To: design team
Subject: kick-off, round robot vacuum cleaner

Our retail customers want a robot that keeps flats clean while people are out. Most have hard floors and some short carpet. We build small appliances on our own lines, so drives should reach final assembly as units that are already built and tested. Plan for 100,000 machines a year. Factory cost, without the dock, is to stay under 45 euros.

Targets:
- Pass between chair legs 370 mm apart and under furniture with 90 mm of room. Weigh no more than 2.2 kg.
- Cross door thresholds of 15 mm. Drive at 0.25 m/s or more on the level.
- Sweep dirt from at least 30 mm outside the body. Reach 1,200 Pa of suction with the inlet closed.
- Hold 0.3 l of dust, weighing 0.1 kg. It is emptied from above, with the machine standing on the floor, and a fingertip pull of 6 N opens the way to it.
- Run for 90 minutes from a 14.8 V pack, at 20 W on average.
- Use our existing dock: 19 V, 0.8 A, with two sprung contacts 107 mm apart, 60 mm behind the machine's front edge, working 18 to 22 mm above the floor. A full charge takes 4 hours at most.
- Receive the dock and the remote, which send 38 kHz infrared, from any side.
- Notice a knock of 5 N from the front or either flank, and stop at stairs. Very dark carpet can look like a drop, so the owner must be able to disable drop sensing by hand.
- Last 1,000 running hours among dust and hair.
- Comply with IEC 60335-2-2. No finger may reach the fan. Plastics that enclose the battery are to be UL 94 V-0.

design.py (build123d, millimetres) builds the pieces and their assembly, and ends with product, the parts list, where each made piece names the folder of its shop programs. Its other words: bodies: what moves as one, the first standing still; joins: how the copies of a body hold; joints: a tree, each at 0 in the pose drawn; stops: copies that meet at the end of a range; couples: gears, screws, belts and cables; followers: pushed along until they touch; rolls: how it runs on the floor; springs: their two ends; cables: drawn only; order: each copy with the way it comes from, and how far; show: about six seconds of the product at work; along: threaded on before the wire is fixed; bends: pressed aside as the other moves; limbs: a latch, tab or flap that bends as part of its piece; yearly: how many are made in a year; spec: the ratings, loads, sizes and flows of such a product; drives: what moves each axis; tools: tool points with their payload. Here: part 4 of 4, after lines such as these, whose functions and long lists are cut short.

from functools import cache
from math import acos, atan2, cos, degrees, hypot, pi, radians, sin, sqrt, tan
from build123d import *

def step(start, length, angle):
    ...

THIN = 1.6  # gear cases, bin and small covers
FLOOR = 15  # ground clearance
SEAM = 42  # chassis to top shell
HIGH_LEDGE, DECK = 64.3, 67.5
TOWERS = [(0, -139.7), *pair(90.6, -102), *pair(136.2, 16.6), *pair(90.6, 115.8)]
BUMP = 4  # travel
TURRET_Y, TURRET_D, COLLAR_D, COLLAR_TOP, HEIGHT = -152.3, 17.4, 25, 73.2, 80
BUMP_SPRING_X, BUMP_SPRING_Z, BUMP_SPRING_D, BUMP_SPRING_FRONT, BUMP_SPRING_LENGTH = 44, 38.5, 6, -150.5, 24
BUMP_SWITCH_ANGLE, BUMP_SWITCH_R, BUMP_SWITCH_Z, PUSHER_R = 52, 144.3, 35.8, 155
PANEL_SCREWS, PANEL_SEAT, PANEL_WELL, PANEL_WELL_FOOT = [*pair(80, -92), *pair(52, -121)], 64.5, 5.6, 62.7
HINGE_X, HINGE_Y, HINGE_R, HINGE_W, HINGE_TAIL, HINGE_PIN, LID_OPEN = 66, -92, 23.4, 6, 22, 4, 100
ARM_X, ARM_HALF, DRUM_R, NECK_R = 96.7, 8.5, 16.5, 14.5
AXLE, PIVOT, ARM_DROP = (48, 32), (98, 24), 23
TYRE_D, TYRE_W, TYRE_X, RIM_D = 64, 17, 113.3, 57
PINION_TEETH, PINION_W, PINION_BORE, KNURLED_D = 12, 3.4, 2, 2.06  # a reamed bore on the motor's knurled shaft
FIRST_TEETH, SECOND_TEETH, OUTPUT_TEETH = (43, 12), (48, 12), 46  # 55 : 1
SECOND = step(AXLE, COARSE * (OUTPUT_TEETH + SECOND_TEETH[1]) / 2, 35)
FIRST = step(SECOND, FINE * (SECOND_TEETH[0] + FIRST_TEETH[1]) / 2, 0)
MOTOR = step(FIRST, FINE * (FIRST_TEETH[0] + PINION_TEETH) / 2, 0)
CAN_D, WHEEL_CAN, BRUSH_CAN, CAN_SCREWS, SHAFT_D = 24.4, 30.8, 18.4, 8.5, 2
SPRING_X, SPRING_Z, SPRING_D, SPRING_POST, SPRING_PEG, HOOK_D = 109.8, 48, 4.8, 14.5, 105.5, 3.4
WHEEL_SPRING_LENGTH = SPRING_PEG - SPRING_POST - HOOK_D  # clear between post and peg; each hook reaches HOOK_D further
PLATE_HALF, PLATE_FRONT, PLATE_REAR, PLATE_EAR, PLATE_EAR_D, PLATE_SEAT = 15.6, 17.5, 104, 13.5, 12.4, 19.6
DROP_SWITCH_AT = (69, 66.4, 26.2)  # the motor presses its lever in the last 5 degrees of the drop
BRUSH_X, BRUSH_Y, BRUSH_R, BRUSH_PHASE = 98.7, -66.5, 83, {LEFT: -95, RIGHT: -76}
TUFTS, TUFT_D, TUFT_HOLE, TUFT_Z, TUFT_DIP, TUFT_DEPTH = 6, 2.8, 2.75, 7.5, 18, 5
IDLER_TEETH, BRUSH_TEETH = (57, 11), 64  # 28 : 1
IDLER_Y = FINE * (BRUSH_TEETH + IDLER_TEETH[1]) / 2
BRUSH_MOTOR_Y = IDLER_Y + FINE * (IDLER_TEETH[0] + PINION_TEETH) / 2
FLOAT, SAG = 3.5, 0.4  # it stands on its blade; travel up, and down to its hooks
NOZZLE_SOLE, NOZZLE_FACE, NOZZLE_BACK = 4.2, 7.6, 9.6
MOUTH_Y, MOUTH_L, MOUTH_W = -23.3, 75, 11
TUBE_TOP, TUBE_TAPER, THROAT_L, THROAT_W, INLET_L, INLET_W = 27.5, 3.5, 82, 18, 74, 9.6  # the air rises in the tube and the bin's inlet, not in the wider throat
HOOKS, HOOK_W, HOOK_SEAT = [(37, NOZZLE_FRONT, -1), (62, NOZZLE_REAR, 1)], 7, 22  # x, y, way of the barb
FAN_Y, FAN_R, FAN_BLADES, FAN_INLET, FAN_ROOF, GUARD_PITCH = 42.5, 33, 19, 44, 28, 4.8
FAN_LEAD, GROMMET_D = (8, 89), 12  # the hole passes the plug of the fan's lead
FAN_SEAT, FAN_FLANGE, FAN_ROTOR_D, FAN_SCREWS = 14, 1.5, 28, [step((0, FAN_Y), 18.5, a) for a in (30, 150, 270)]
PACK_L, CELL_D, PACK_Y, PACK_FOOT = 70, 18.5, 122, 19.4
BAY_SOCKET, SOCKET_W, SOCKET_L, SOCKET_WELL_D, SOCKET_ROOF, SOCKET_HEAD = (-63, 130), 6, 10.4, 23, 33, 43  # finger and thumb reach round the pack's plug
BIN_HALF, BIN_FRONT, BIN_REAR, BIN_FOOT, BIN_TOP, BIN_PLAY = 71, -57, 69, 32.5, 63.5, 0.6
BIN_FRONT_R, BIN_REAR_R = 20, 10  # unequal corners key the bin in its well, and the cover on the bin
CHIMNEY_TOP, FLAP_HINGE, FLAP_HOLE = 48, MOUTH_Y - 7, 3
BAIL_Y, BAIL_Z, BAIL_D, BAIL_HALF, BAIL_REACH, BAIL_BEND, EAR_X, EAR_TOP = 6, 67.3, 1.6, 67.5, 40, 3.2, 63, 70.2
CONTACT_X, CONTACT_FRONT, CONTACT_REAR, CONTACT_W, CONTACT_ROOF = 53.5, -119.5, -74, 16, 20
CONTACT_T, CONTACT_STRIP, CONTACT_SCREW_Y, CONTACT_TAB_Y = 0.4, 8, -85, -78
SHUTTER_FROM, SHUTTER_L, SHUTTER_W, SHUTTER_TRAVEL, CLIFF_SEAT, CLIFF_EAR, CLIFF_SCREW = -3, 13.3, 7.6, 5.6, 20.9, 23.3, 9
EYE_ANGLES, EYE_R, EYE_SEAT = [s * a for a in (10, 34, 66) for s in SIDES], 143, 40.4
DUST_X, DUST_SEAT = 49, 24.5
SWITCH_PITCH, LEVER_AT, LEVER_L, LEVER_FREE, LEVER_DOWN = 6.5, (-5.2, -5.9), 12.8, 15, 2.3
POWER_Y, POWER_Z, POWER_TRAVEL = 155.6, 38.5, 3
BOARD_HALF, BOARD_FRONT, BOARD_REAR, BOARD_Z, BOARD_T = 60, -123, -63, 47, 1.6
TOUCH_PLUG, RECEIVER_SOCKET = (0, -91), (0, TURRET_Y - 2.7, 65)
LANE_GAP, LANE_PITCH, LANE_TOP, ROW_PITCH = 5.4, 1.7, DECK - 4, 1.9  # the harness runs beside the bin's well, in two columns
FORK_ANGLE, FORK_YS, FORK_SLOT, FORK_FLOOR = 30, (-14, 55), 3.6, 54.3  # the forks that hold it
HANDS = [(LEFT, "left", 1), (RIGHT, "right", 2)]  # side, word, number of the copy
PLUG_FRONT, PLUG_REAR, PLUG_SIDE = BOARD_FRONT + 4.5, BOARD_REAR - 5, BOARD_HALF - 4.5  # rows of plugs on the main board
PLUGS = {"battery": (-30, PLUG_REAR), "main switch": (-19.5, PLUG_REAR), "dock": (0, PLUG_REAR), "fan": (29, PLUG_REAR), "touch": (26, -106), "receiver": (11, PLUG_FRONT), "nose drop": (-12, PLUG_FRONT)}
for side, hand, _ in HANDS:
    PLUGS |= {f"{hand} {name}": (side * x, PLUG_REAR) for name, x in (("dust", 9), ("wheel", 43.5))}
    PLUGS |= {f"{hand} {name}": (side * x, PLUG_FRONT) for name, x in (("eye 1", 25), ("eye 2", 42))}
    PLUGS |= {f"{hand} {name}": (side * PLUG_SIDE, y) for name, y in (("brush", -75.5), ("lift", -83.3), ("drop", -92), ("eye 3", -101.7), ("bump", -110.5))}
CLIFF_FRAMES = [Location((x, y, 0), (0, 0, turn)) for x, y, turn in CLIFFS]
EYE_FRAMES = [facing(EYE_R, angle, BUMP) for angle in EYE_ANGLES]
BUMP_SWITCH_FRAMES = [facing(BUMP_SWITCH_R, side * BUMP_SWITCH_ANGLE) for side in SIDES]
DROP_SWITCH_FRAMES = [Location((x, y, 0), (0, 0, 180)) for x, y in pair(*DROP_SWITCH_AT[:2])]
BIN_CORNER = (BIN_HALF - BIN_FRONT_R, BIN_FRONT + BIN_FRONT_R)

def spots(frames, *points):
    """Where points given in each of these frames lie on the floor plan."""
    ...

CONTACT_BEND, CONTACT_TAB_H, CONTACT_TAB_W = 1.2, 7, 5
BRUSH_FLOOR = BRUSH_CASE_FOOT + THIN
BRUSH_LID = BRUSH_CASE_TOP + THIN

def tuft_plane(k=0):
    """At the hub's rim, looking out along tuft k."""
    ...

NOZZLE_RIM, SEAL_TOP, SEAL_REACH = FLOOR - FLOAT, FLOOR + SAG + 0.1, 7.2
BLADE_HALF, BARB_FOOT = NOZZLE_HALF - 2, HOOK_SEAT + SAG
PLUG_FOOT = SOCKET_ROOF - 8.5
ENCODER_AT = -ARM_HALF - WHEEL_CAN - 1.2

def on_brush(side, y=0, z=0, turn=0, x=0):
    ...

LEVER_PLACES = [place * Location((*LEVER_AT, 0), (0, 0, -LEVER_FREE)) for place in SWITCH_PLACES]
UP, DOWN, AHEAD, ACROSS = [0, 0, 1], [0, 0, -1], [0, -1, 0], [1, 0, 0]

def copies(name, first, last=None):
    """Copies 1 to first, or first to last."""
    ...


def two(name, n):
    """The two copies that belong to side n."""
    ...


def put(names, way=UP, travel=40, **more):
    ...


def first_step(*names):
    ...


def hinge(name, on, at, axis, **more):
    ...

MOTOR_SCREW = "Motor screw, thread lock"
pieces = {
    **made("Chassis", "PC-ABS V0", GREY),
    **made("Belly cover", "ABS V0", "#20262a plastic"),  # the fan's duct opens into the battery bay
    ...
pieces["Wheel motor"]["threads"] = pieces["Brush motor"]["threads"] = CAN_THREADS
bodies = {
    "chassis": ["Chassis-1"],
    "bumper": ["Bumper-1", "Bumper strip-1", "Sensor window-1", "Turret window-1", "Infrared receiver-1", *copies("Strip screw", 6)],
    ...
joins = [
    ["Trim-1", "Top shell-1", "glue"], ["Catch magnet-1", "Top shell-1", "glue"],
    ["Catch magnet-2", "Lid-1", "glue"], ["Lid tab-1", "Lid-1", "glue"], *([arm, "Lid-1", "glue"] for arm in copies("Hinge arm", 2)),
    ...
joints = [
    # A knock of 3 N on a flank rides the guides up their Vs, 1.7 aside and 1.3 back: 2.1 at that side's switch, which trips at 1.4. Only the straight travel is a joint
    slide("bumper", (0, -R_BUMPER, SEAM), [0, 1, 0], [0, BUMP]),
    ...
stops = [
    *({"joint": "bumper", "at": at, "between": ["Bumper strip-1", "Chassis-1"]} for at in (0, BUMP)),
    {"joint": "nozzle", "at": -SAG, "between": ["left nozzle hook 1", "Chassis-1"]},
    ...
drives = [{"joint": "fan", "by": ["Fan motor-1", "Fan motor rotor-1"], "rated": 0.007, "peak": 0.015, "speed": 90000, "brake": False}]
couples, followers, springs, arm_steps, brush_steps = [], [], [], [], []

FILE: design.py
for side, hand, n in HANDS:
    case, cover, out, inward = f"{hand.title()} gear case-1", f"{hand.title()} gear cover-1", [side, 0, 0], [-side, 0, 0]
    arm, wheel, brush = f"{hand} arm", f"{hand} wheel", f"{hand} brush"
    outers, inners, tufts = two("Bearing outer ring", n), two("Bearing inner ring", n), copies("Tuft", TUFTS * (n - 1) + 1, TUFTS * n)
    bodies |= {
        arm: [case, cover, f"Wheel motor-{n}", f"Wheel encoder-{n}", *two("Gear pin", n), *outers, *two("Case screw", n), *two(MOTOR_SCREW, n)],
        wheel: [f"Axle-{n}", f"Output gear-{n}", f"Wheel hub-{n}", f"Tyre-{n}", f"Clip-{n}", *inners],
        f"{hand} second gear": [f"Second gear-{n}"],
        f"{hand} first gear": [f"First gear-{n}"],
        f"{hand} wheel rotor": [f"Wheel motor rotor-{n}", f"Pinion-{n}", f"Encoder magnet-{n}"],
        brush: [f"Brush gear-{n}", f"Brush hub-{n}", f"Felt washer-{n}", *tufts],
        f"{hand} idler": [f"Idler gear-{n}"],
        f"{hand} brush rotor": [f"Brush motor rotor-{n}", f"Pinion-{n + 2}"],
        f"{hand} bump lever": [f"Microswitch lever-{n}"],
        f"{hand} drop lever": [f"Microswitch lever-{n + 2}"],
    }
    joins += [
        [f"Wheel encoder-{n}", f"Wheel motor-{n}", "solder"], [f"Encoder magnet-{n}", f"Wheel motor rotor-{n}", "glue"], [f"Pinion-{n}", f"Wheel motor rotor-{n}", "press"],
        *([part, f"Axle-{n}", "press"] for part in (f"Output gear-{n}", f"Wheel hub-{n}", *inners)), [f"Clip-{n}", f"Axle-{n}", "snap"], [f"Tyre-{n}", f"Wheel hub-{n}", "overmould"],
        [f"Pinion-{n + 2}", f"Brush motor rotor-{n}", "press"], [f"Brush hub-{n}", f"Brush gear-{n}", "snap"],
        *([tuft_, f"Brush hub-{n}", "press"] for tuft_ in tufts),  # an anchor wire, driven in with each tuft, cuts into the hole's wall and holds it
    ]
    x = side * ARM_X
    joints += [
        # The robot's weight presses the arm home; the spring keeps the tyre gripping while the belly rides over a threshold
        hinge(arm, "chassis", (x, *PIVOT), ACROSS, range=[0, ARM_DROP], lifted=True, holds_by="load"),
        hinge(wheel, arm, (x, *AXLE), ACROSS),
        hinge(f"{hand} second gear", arm, (x, *SECOND), ACROSS),
        hinge(f"{hand} first gear", arm, (x, *FIRST), ACROSS),
        hinge(f"{hand} wheel rotor", arm, (x, *MOTOR), ACROSS),
        hinge(brush, "chassis", (side * BRUSH_X, BRUSH_Y, BRUSH_FLOOR), [0, 0, -side]),
        hinge(f"{hand} idler", "chassis", (side * BRUSH_X, BRUSH_Y + IDLER_Y, BRUSH_FLOOR), [0, 0, -side]),
        hinge(f"{hand} brush rotor", "chassis", (side * BRUSH_X, BRUSH_Y + BRUSH_MOTOR_Y, BRUSH_LID), [0, 0, -side]),
        hinge(f"{hand} bump lever", "chassis", LEVER_PLACES[n - 1].position, UP, range=[0, LEVER_FREE - LEVER_DOWN]),
        hinge(f"{hand} drop lever", "chassis", LEVER_PLACES[n + 1].position, UP, range=[0, LEVER_FREE - LEVER_DOWN]),
    ]
    stops += [{"joint": arm, "at": 0, "between": [case, "Top shell-1"]}, {"joint": arm, "at": ARM_DROP, "between": [case, f"Wheel plate-{n}"]}]
    couples += [
        {"follows": f"{hand} second gear", "drive": wheel, "ratio": -OUTPUT_TEETH / SECOND_TEETH[1], "between": [f"Second gear-{n}", f"Output gear-{n}"]},
        {"follows": f"{hand} first gear", "drive": f"{hand} second gear", "ratio": -SECOND_TEETH[0] / FIRST_TEETH[1], "between": [f"First gear-{n}", f"Second gear-{n}"]},
        {"follows": f"{hand} wheel rotor", "drive": f"{hand} first gear", "ratio": -FIRST_TEETH[0] / PINION_TEETH, "between": [f"Pinion-{n}", f"First gear-{n}"]},
        {"follows": f"{hand} idler", "drive": brush, "ratio": -BRUSH_TEETH / IDLER_TEETH[1], "between": [f"Idler gear-{n}", f"Brush gear-{n}"]},
        {"follows": f"{hand} brush rotor", "drive": f"{hand} idler", "ratio": -IDLER_TEETH[0] / PINION_TEETH, "between": [f"Pinion-{n + 2}", f"Idler gear-{n}"]},
    ]
    drives += [
        {"joint": wheel, "by": [f"Wheel motor-{n}", f"Wheel motor rotor-{n}"], "rated": 0.1, "peak": 0.25, "speed": 560, "brake": False},
        {"joint": brush, "by": [f"Brush motor-{n}", f"Brush motor rotor-{n}"], "rated": 0.025, "peak": 0.06, "speed": 990, "brake": False},
    ]
    followers += [
        {"joint": f"{hand} bump lever", "between": [f"Microswitch lever-{n}", "Bumper-1"], "toward": -1},
        {"joint": f"{hand} drop lever", "between": [f"Microswitch lever-{n + 2}", f"Wheel motor-{n}"], "toward": -1},
    ]
    hook, seat = SPRING_POST + HOOK_D / 2 + 0.05, BUMP_SPRING_FRONT
    springs += [
        {"copy": f"Wheel spring-{n}", "from": ["chassis", [side * SPRING_X, hook, SPRING_Z]], "to": [arm, [side * SPRING_X, hook + WHEEL_SPRING_LENGTH, SPRING_Z]]},
        {"copy": f"Bumper spring-{n}", "from": ["chassis", [side * BUMP_SPRING_X, seat + BUMP_SPRING_LENGTH, BUMP_SPRING_Z]], "to": ["bumper", [side * BUMP_SPRING_X, seat, BUMP_SPRING_Z]]},
    ]
    arm_steps += [
        {"group": f"{hand} axle", "steps": [first_step(f"Axle-{n}"), put(f"Output gear-{n}", inward, 20), put([inners[0], outers[0]], inward, 10), put([inners[1], outers[1]], out, 30)]},
        {"group": f"{hand} tyred hub", "steps": [first_step(f"Wheel hub-{n}"), put(f"Tyre-{n}", inward, 25)]},
        {"group": f"{hand} wheel module", "steps": [
            first_step(case), put([f"Wheel motor-{n}", f"Wheel motor rotor-{n}"], inward, 15), put(two(MOTOR_SCREW, n), out, 25), put(f"Pinion-{n}", out, 20),
            put(f"Wheel encoder-{n}", inward, 12), put(f"Encoder magnet-{n}", inward, 10), put(two("Gear pin", n), out, 20), put(f"Pivot pin-{n}", out, 40),
            put(f"First gear-{n}", out, 20), put(f"Second gear-{n}", out, 20), put(f"@{hand} axle", out, 25), put(cover, out, 40), put(two("Case screw", n), out, 15),
            put(f"@{hand} tyred hub", out, 25), put(f"Clip-{n}", DOWN, 8, path=[[0, 0, -7], [side * 10, 0, 0]]),
        ]},
        put(f"@{hand} wheel module", UP, 70), put(f"Pivot retainer-{2 * n - 1}", path=[[0, 0, 2.3], [0, 11, 0], [0, 0, 40]]), put(f"Pivot retainer-{2 * n}"),
        put(two("Retainer screw", n)), put(f"Wheel spring-{n}"),
        put(f"Wheel plate-{n}", turn={"at": [x, PLATE_REAR, FLOOR + THIN], "axis": ACROSS, "angle": 12}, path=[[0, -3, -0.6], [0, 0, -30]]), put(f"Plate screw-{n}", DOWN, 20),
    ]
    brush_steps += [
        {"group": f"{hand} brush motor", "steps": [
            first_step(f"Brush case cover-{n}"), put([f"Brush motor-{n}", f"Brush motor rotor-{n}"], UP, 12), put(two(MOTOR_SCREW, n + 2), DOWN, 10), put(f"Pinion-{n + 2}", DOWN, 10),
        ]},
        {"group": f"{hand} brush drive", "steps": [
            first_step(f"Brush case-{n}"), put(f"Idler pin-{n}", UP, 15), put(f"Brush gear-{n}", UP, 25), put(f"Idler gear-{n}", UP, 15), put(f"@{hand} brush motor", UP, 15),
        ]},
        put(f"@{hand} brush drive", UP, 60), put(two("Brush drive screw", n)),
    ]

brush_fitting = []
for side, hand, n in HANDS:
    ways = [tuple((on_brush(side, turn=BRUSH_PHASE[side]) * tuft_plane(k)).z_axis.direction) for k in range(TUFTS)]
    brush_fitting += [
        {"group": f"{hand} side brush", "steps": [first_step(f"Brush hub-{n}"), *(put(f"Tuft-{TUFTS * (n - 1) + k + 1}", list(way), 10) for k, way in enumerate(ways))]},
        put(f"Felt washer-{n}", DOWN, 20), put(f"@{hand} side brush", DOWN, 20),
    ]

order = [
    first_step("Chassis-1"),
    put(copies("Shutter", 3), UP, 50),
    *(step_ for k in (1, 2, 3) for step_ in ({"group": f"drop sensor {k}", "steps": [first_step(f"Drop sensor-{k}"), put(f"Shutter pad-{k}", DOWN, 8)]}, put(f"@drop sensor {k}", UP, 50))),
    put(copies("Drop sensor screw", 3), UP, 50),
    put(copies("Charging contact", 2), DOWN, 20), put(copies("Contact screw", 2), DOWN, 20),
    put(copies("Dust sensor", 2)), put(copies("Obstacle sensor", 6)), put(copies("Sensor screw", 6)),
    put(["Main switch-1", "Main switch lever-1"]),
    {"group": "roller", "steps": [first_step("Caster roller-1"), put("Roller pin-1", ACROSS, 25)]},
    {"group": "swivel", "steps": [first_step("Caster body-1"), put("Caster stem-1", UP, 12), put("@roller", DOWN, 22)]},
    put("@swivel", DOWN, 40), put("Clip-3", path=[[0, -7, 0], [0, 0, 25]]),
    *brush_steps,
    *arm_steps,
    *(put([f"Microswitch-{k}", f"Microswitch lever-{k}"]) for k in (1, 2, 3, 4)),
    {"group": "fan", "steps": [first_step("Belly cover-1"), put(["Fan motor-1", "Fan motor rotor-1"], UP, 20), put(copies("Fan screw", 3), UP, 20), put("Fan impeller-1", UP, 15)]},
    put("@fan", path=[[0, 3.1, 0], [0, 0, -30]]), put(copies("Belly screw", 2), DOWN, 20),
    put("Grommet-1", UP, 15),  # laid round the fan's lead, whose plug has passed the open hole
    put("Main board-1"), put(copies("Board screw", 4)), put(copies("Bumper spring", 2)),
    put("Battery socket-1", UP, 25),
    {"group": "bin cover", "steps": [first_step("Bin cover-1"), put("Cover gasket-1", DOWN, 25), {"put": ["Bin handle-1"], "in_place": "opened"}]},  # its legs are sprung apart
    {"group": "bin", "steps": [
        first_step("Dust bin-1"), put(["Inlet gasket-1", "Fan gasket-1"], DOWN, 10), put("Inlet flap-1"), put("Bin magnet-1"), put(["Filter-1", "Filter seal-1"]), put("Prefilter-1"), put("@bin cover", UP, 25),
    ]},
    put("@bin", UP, 55),  # it could as well go in last, through the open lid
    {"group": "lid", "steps": [first_step("Lid-1"), put(copies("Hinge arm", 2), DOWN, 12), put(["Catch magnet-2", "Lid tab-1"], DOWN, 12)]},
    {"group": "top", "steps": [
        first_step("Top shell-1"), put("Catch magnet-1", UP, 12), put("Trim-1", UP, 15), put("Touch board-1", UP, 12), put("@lid", UP, 45), put("Touch panel-1", UP, 15),
        put(copies("Panel screw", len(PANEL_SCREWS)), DOWN, 30),
    ]},
    # The harness lies in its forks, and the receiver's lead on the seam; the touch board's long lead is plugged with the shell held 150 above
    put("@top", UP, 50), put(copies("Shell screw", len(TOWERS)), DOWN, 55),
    {"group": "turret", "steps": [first_step("Turret window-1"), put("Infrared receiver-1", DOWN, 12)]},
    {"group": "bumper shell", "steps": [first_step("Bumper-1"), put("@turret", DOWN, 60)]},
    put("@bumper shell", AHEAD, 170),  # the receiver is plugged from below, before the window goes in
    put("Sensor window-1", DOWN, 60), put("Bumper strip-1", DOWN, 50), put(copies("Strip screw", 6), DOWN, 50),
    put("Battery-1", DOWN, 55), put("Battery plug-1", DOWN, 25),
    {"group": "door", "steps": [first_step("Battery door-1"), put(copies("Battery pad", 2), UP, 15)]},
    put("@door", DOWN, 20), put(copies("Door screw", 2), DOWN, 25),
    {"group": "nozzle", "steps": [first_step("Nozzle-1"), put("Nozzle blade-1", DOWN, 10), put("Throat seal-1", UP, 15)]},
    put("@nozzle", DOWN, 25),
    *brush_fitting,
]

# Supply rails
#   DOCK   19 V 0.8 A from the dock's contacts, through a diode to the charger, which works by itself with the main switch on or off:
#          0.11 A into a flat pack, then 0.74 A up to 16.8 V; it stops when the current has tapered, or the thermistor is too hot or cold
#   +BATT  14.8 V (12 to 16.8) from the pack, through a 4 A fuse
#   VM     +BATT behind the main switch, 1.4 A running and 2.6 A at most; the main switch is the stop, and cuts every drive
#   +3V3   from VM, by a step-down converter: 0.04 A for controller, gyroscope, receiver, encoders and touch board (0.01 A asleep), and pulses of 0.3 A
#          for the infrared emitters, which two MOSFETs switch; each reading has its dark reading taken off
# Drivers and inputs, each with a keyed plug on the main board; the 12 V motors are pulsed down from VM
#   wheel motors and encoders   DRV8870 bridges limited to 0.5 A, timer inputs   "wheel", PH, red, black and a flat of 3 cores
#   brush motors                MOSFETs with flywheel diodes, 0.3 A              "brush", the only PH of 2 poles, red and black
#   fan                         its own driver on VM, 1 A; speed in and out      "fan", PH, red, black and a pair
#   obstacle and drop sensors   pulsed emitter feed, analogue inputs             "eye" and "drop", PH, flat, 3 cores
#   bumper and wheel switches   inputs with pull-ups; either stops the wheels    "bump" and "lift", ZH, 2 cores
#   dust light barrier          pulsed emitter on the left, input on the right   "dust", ZH, 2 cores
#   turret, touch board         timer input; I2C and four lamps                  "receiver", ZH, 3 cores; "touch", PH, 8 cores
#   bin                         Hall switch on the main board; no fan without it
#   weekly timer                watch crystal at the controller
#   dock, pack, main switch                                                      "dock", the only EH; "battery" and "main switch", XH of 3 and 2 poles
RED, DARK, RIBBON = "red plastic", "black plastic", "#d8d8d2 plastic"
HIGH, LOW = DECK - 7.5, FLOOR + 12  # heights at which single leads run


def run(d, finish, *corners, end=None):
    """A cable that runs round corners of three diameters; `end` lies on a moving body."""
    points = [Vector(p) for p in corners]
    ways = [(b - a).normalized() for a, b in zip(points, points[1:])]
    through = [(points[0], ways[0])]
    for corner, before, after in zip(points[1:], ways, ways[1:]):
        reach = 3.1 * d * tan(radians(before.get_angle(after)) / 2)
        through += [(corner - before * reach, before), (corner + after * reach, after)]
    through = [["chassis", [round(v, 2) for v in at], [round(v, 3) for v in way]] for at, way in (*through, (points[-1], ways[-1]))]
    return {"d": d, "finish": finish, "through": through + ([end] if end else [])}


def lead(d, finish, plug, *corners, pin=0, end=None):
    """A cable that rises from a plug of the main board."""
    x, y = PLUGS[plug]
    x, y = (x, y + pin) if abs(x) == PLUG_SIDE else (x + pin, y)
    return run(d, finish, (x, y, BOARD_Z + BOARD_T), (x, y, corners[0][2]), *corners, end=end)


def row_z(row):
    return LANE_TOP - ROW_PITCH * row


def lane(plug, column, row, to):
    """The corners of a lead's place in the harness, which rounds the bin's well and runs through the forks as far as y = to."""
    side, x, r = (1 if PLUGS[plug][0] > 0 else -1), abs(PLUGS[plug][0]), BIN_FRONT_R + LANE_GAP + LANE_PITCH * column
    entry = [] if x == PLUG_SIDE else [(x + 10.5, BIN_CORNER[1] - r)]
    bend = [step(BIN_CORNER, r / cos(radians(FORK_ANGLE / 2)), FORK_ANGLE * (k + 0.5) - 90) for k in range(3)]
    return [(side * u, v, row_z(row)) for u, v in (*entry, *bend, (BIN_CORNER[0] + r, to))]


def down_to(x, y, z, level=HIGH):
    return (x, y, level), (x, y, z)


GAP_Y = BOARD_REAR + 1.7  # between the main board and the bin's well
SOCKET_X, SOCKET_Y = BAY_SOCKET
LOOP_X, LOOP_PITCH, LOOP_Z = 42, 7.5, HIGH - 1.5  # the touch board's service loop, 220 long
RECEIVER_X, SEAM_Z, BEHIND_WINDOW = PLUGS["receiver"][0], SEAM + 1, -152.5
cables = [
    *(lead(1.6, finish, "battery", *lane("battery", column, row, 98), *down_to(SOCKET_X - pin, SOCKET_Y - 15, SOCKET_HEAD - 3, row_z(row)), (SOCKET_X - pin, SOCKET_Y - SOCKET_W / 2 - 1.2, SOCKET_HEAD - 3), pin=pin)
      for finish, column, row, pin in ((RED, 0, 0, -2.5), (DARK, 1, 0, 2.5), (RIBBON, 0, 1, 0))),
    # The pack's own flat lead of three cores passes above the door, to its socket
    run(1.6, RED, (-PACK_L / 2, PACK_Y - 10, 46), *down_to(-PACK_L / 2 - 5.2, PACK_Y - 10, PACK_FOOT, 46), (-52, PACK_Y - 15, PACK_FOOT), (SOCKET_X, PACK_Y - 14, PACK_FOOT), (*BAY_SOCKET, PACK_FOOT), (*BAY_SOCKET, PLUG_FOOT)),
    *(lead(1.6, RED, "main switch", *lane("main switch", column, 2, 131 + column), (-48, POWER_Y - 8.5 + 2 * column, 52), *down_to(x, POWER_Y - 6.8, POWER_Z + 0.2, 52), pin=pin)
      for column, x, pin in ((0, 2, 1.25), (1, -2, -1.25))),
    *(lead(1.3, finish, "fan", *lane("fan", column, row, FAN_LEAD[1] + v), *down_to(FAN_LEAD[0] + u, FAN_LEAD[1] + v, FAN_SEAT + 0.8, row_z(row)), (4 + 3 * u, FAN_Y + 20.6, FAN_SEAT + 0.8), pin=pin)
      for finish, column, row, u, v, pin in ((RED, 1, 0, 0, 0.8, 3), (DARK, 0, 0, -0.7, -0.5, 1), (RIBBON, 0, 2, 0.7, -0.5, -2))),
    lead(1.2, RIBBON, "touch", *((x, TOUCH_PLUG[1] - k * LOOP_PITCH, LOOP_Z) for x, k in ((-LOOP_X, 2), (-LOOP_X, 1), (LOOP_X, 1), (LOOP_X, 0))), *down_to(*TOUCH_PLUG, DECK, LOOP_Z)),
    # The receiver's lead leaves by the seam, and lies in a slack loop behind the window, above the sensors
    lead(1.2, RIBBON, "receiver", *down_to(RECEIVER_X, -132, SEAM_Z), (RECEIVER_X, BEHIND_WINDOW, SEAM_Z), (RECEIVER_X, BEHIND_WINDOW, 51), (-30, BEHIND_WINDOW + 3, 51), (-30, BEHIND_WINDOW + 3, 58.6), (-18, BEHIND_WINDOW + 1, 58.6),
         end=["bumper", list(RECEIVER_SOCKET), UP]),
    lead(1.3, RIBBON, "nose drop", *down_to(*spots(CLIFF_FRAMES[:1], (-10.5, 0))[0], CLIFF_SEAT + 5)),
]
for side, hand, n in HANDS:
    eyes, motor_y = spots(EYE_FRAMES[n - 1::2], (0, 5.3)), BRUSH_Y + BRUSH_MOTOR_Y
    socket_x = side * (ARM_X + ENCODER_AT - 5.4)
    lift_z = DROP_SWITCH_AT[2] + 2.9
    cables += [
        *(lead(1.2, finish, f"{hand} wheel", *lane(f"{hand} wheel", 0, row, BIN_REAR + 6), (side * 42, BIN_REAR + 6, row_z(row)), pin=pin,
               end=[f"{hand} arm", [socket_x, MOTOR[0] + v, MOTOR[1] + 8.9], [side, 0, 0]]) for finish, row, pin, v in ((RED, 3, -4, 3), (DARK, 3.7, -2, 1), (RIBBON, 4.4, 2, -2))),
        *(lead(1.2, finish, f"{hand} brush", *lane(f"{hand} brush", 1, row, motor_y + v), (side * (BRUSH_X - 1), motor_y + v, BRUSH_LID + BRUSH_CAN + 2), pin=pin)
          for finish, row, v, pin in ((RED, 3, 9, -1), (DARK, 4, -9, 1))),
        lead(1.3, RIBBON, f"{hand} eye 1", *down_to(*eyes[0], EYE_SEAT + 5)),
        lead(1.3, RIBBON, f"{hand} eye 2", *down_to(*eyes[1], EYE_SEAT + 5)),
        lead(1.3, RIBBON, f"{hand} eye 3", (side * 78, PLUGS[f"{hand} eye 3"][1], HIGH), *down_to(*eyes[2], EYE_SEAT + 5)),
        lead(1.3, RIBBON, f"{hand} drop", (side * 63, -99.5, HIGH - 1.7), (side * 74, -99.5, HIGH - 1.7), (side * 117, -48, HIGH - 1.7), *down_to(*spots([CLIFF_FRAMES[n]], (-10.5, 0))[0], CLIFF_SEAT + 5, 50)),
        lead(1.3, RED if side > 0 else DARK, "dock", *down_to(side * 6.5, GAP_Y, 38), *down_to(side * CONTACT_X, CONTACT_TAB_Y + CONTACT_T / 2, CONTACT_ROOF + CONTACT_TAB_H, 38), pin=side),
    ]
    for finish, pin in ((RIBBON, -1), (DARK, 1)):
        tag, beside = 2.5 * (pin - 1), side * 0.55 * pin  # the switches' common and make tags
        cables += [
            lead(1, finish, f"{hand} lift", *lane(f"{hand} lift", 1, 1.05 + 0.28 * pin, 18), *down_to(side * 83 - 0.6 * pin, 36, lift_z, DECK - 6 - 0.53 * pin),
                 *((*at, lift_z) for at in spots([DROP_SWITCH_FRAMES[n - 1]], (tag / 4, 18), (tag, 4.8))), pin=pin),
            lead(1, finish, f"{hand} bump", (side * 72, -103 + 0.6 * pin, HIGH - 3.5), *((*at, BUMP_SWITCH_Z + 2.9) for at in spots([BUMP_SWITCH_FRAMES[n - 1]], (tag, 22), (tag, 4.8))), pin=pin),
            lead(1, finish, f"{hand} dust", *down_to(side * 14 + pin, GAP_Y, LOW), (side * DUST_X + pin, MOUTH_Y - 20 - beside, LOW), (side * DUST_X + pin, MOUTH_Y - 3, LOW), pin=pin),
        ]

ROLL = 300
TURN = ROLL / (pi * TYRE_D) * 360
product = {
    "name": "Round robot vacuum cleaner",
    "yearly": 100000,
    "pieces": pieces,
    "bodies": bodies,
    "joins": joins,
    "joints": joints,
    "stops": stops,
    "couples": couples,
    "followers": followers,
    "springs": springs,
    "drives": drives,
    "bends": [*([seal, "Chassis-1"] for seal in ("Throat seal-1", "Inlet gasket-1", "Fan gasket-1")), *([tuft_, "Nozzle blade-1"] for tuft_ in copies("Tuft", 2 * TUFTS))],
    "limbs": [{"name": "inlet flap", "of": "Inlet flap-1", "box": [[-INLET_L, FLAP_HINGE, CHIMNEY_TOP - 1], [INLET_L, MOUTH_Y + INLET_W, CHIMNEY_TOP + 2]],
               "at": [0, FLAP_HINGE, CHIMNEY_TOP + 0.25], "axis": ACROSS, "range": [0, 45]},
              *({"name": f"{hand} nozzle hook {k}", "of": "Nozzle-1", "box": [[side * x - HOOK_W, y - 3, NOZZLE_RIM + 0.2], [side * x + HOOK_W, y + 3, BARB_FOOT + 4]],
                 "at": [side * x, y - 0.75 * way, NOZZLE_RIM + 0.2], "axis": [way, 0, 0], "range": [0, 4]} for k, (x, y, way) in enumerate(HOOKS, 1) for side, hand, _ in HANDS)],
    "rolls": {"along": AHEAD, "wheels": [["left wheel", "Tyre-1"], ["right wheel", "Tyre-2"], ["caster roller", "Caster roller-1"]]},
    "tools": [{"on": "Dust bin-1", "at": [0, BAIL_Y, BIN_FOOT + THIN], "payload_kg": 0.1}],
    "cables": cables,
    "order": order,
    "show": [
        {"move": {"roll": ROLL, "left brush": 1080, "right brush": 1080, "fan": 3600, "inlet flap": 45}, "seconds": 2.4, "steady": True},
        {"move": {"bumper": BUMP, "nozzle": FLOAT}, "seconds": 0.3},
        {"move": {"roll": ROLL - 120, "bumper": 0, "nozzle": 0, "caster": 180, "left brush": 1440, "right brush": 1440, "fan": 5400}, "seconds": 1.1},
        {"move": {"lid": LID_OPEN, "inlet flap": 0}, "seconds": 1},
        {"move": {"bin handle": 90}, "seconds": 0.5},
        {"move": {"bin": 45}, "seconds": 0.9},
    ],
    "spec": {"size": [None, None, HEIGHT], "grams": 1930, "volts": 14.8, "watts": 20, "run_hours": 1.5,
             "loads": [{"joint": "lid", "newtons": 6}],  # a fingertip against the magnets
             "flows": [{"of": "air", "in": [0, MOUTH_Y, NOZZLE_BACK], "out": [-8, 80, FLOOR], "open": {"inlet flap": 45}, "bore": 8}]},  # on its way the air divides among pleats, blades and slots
}
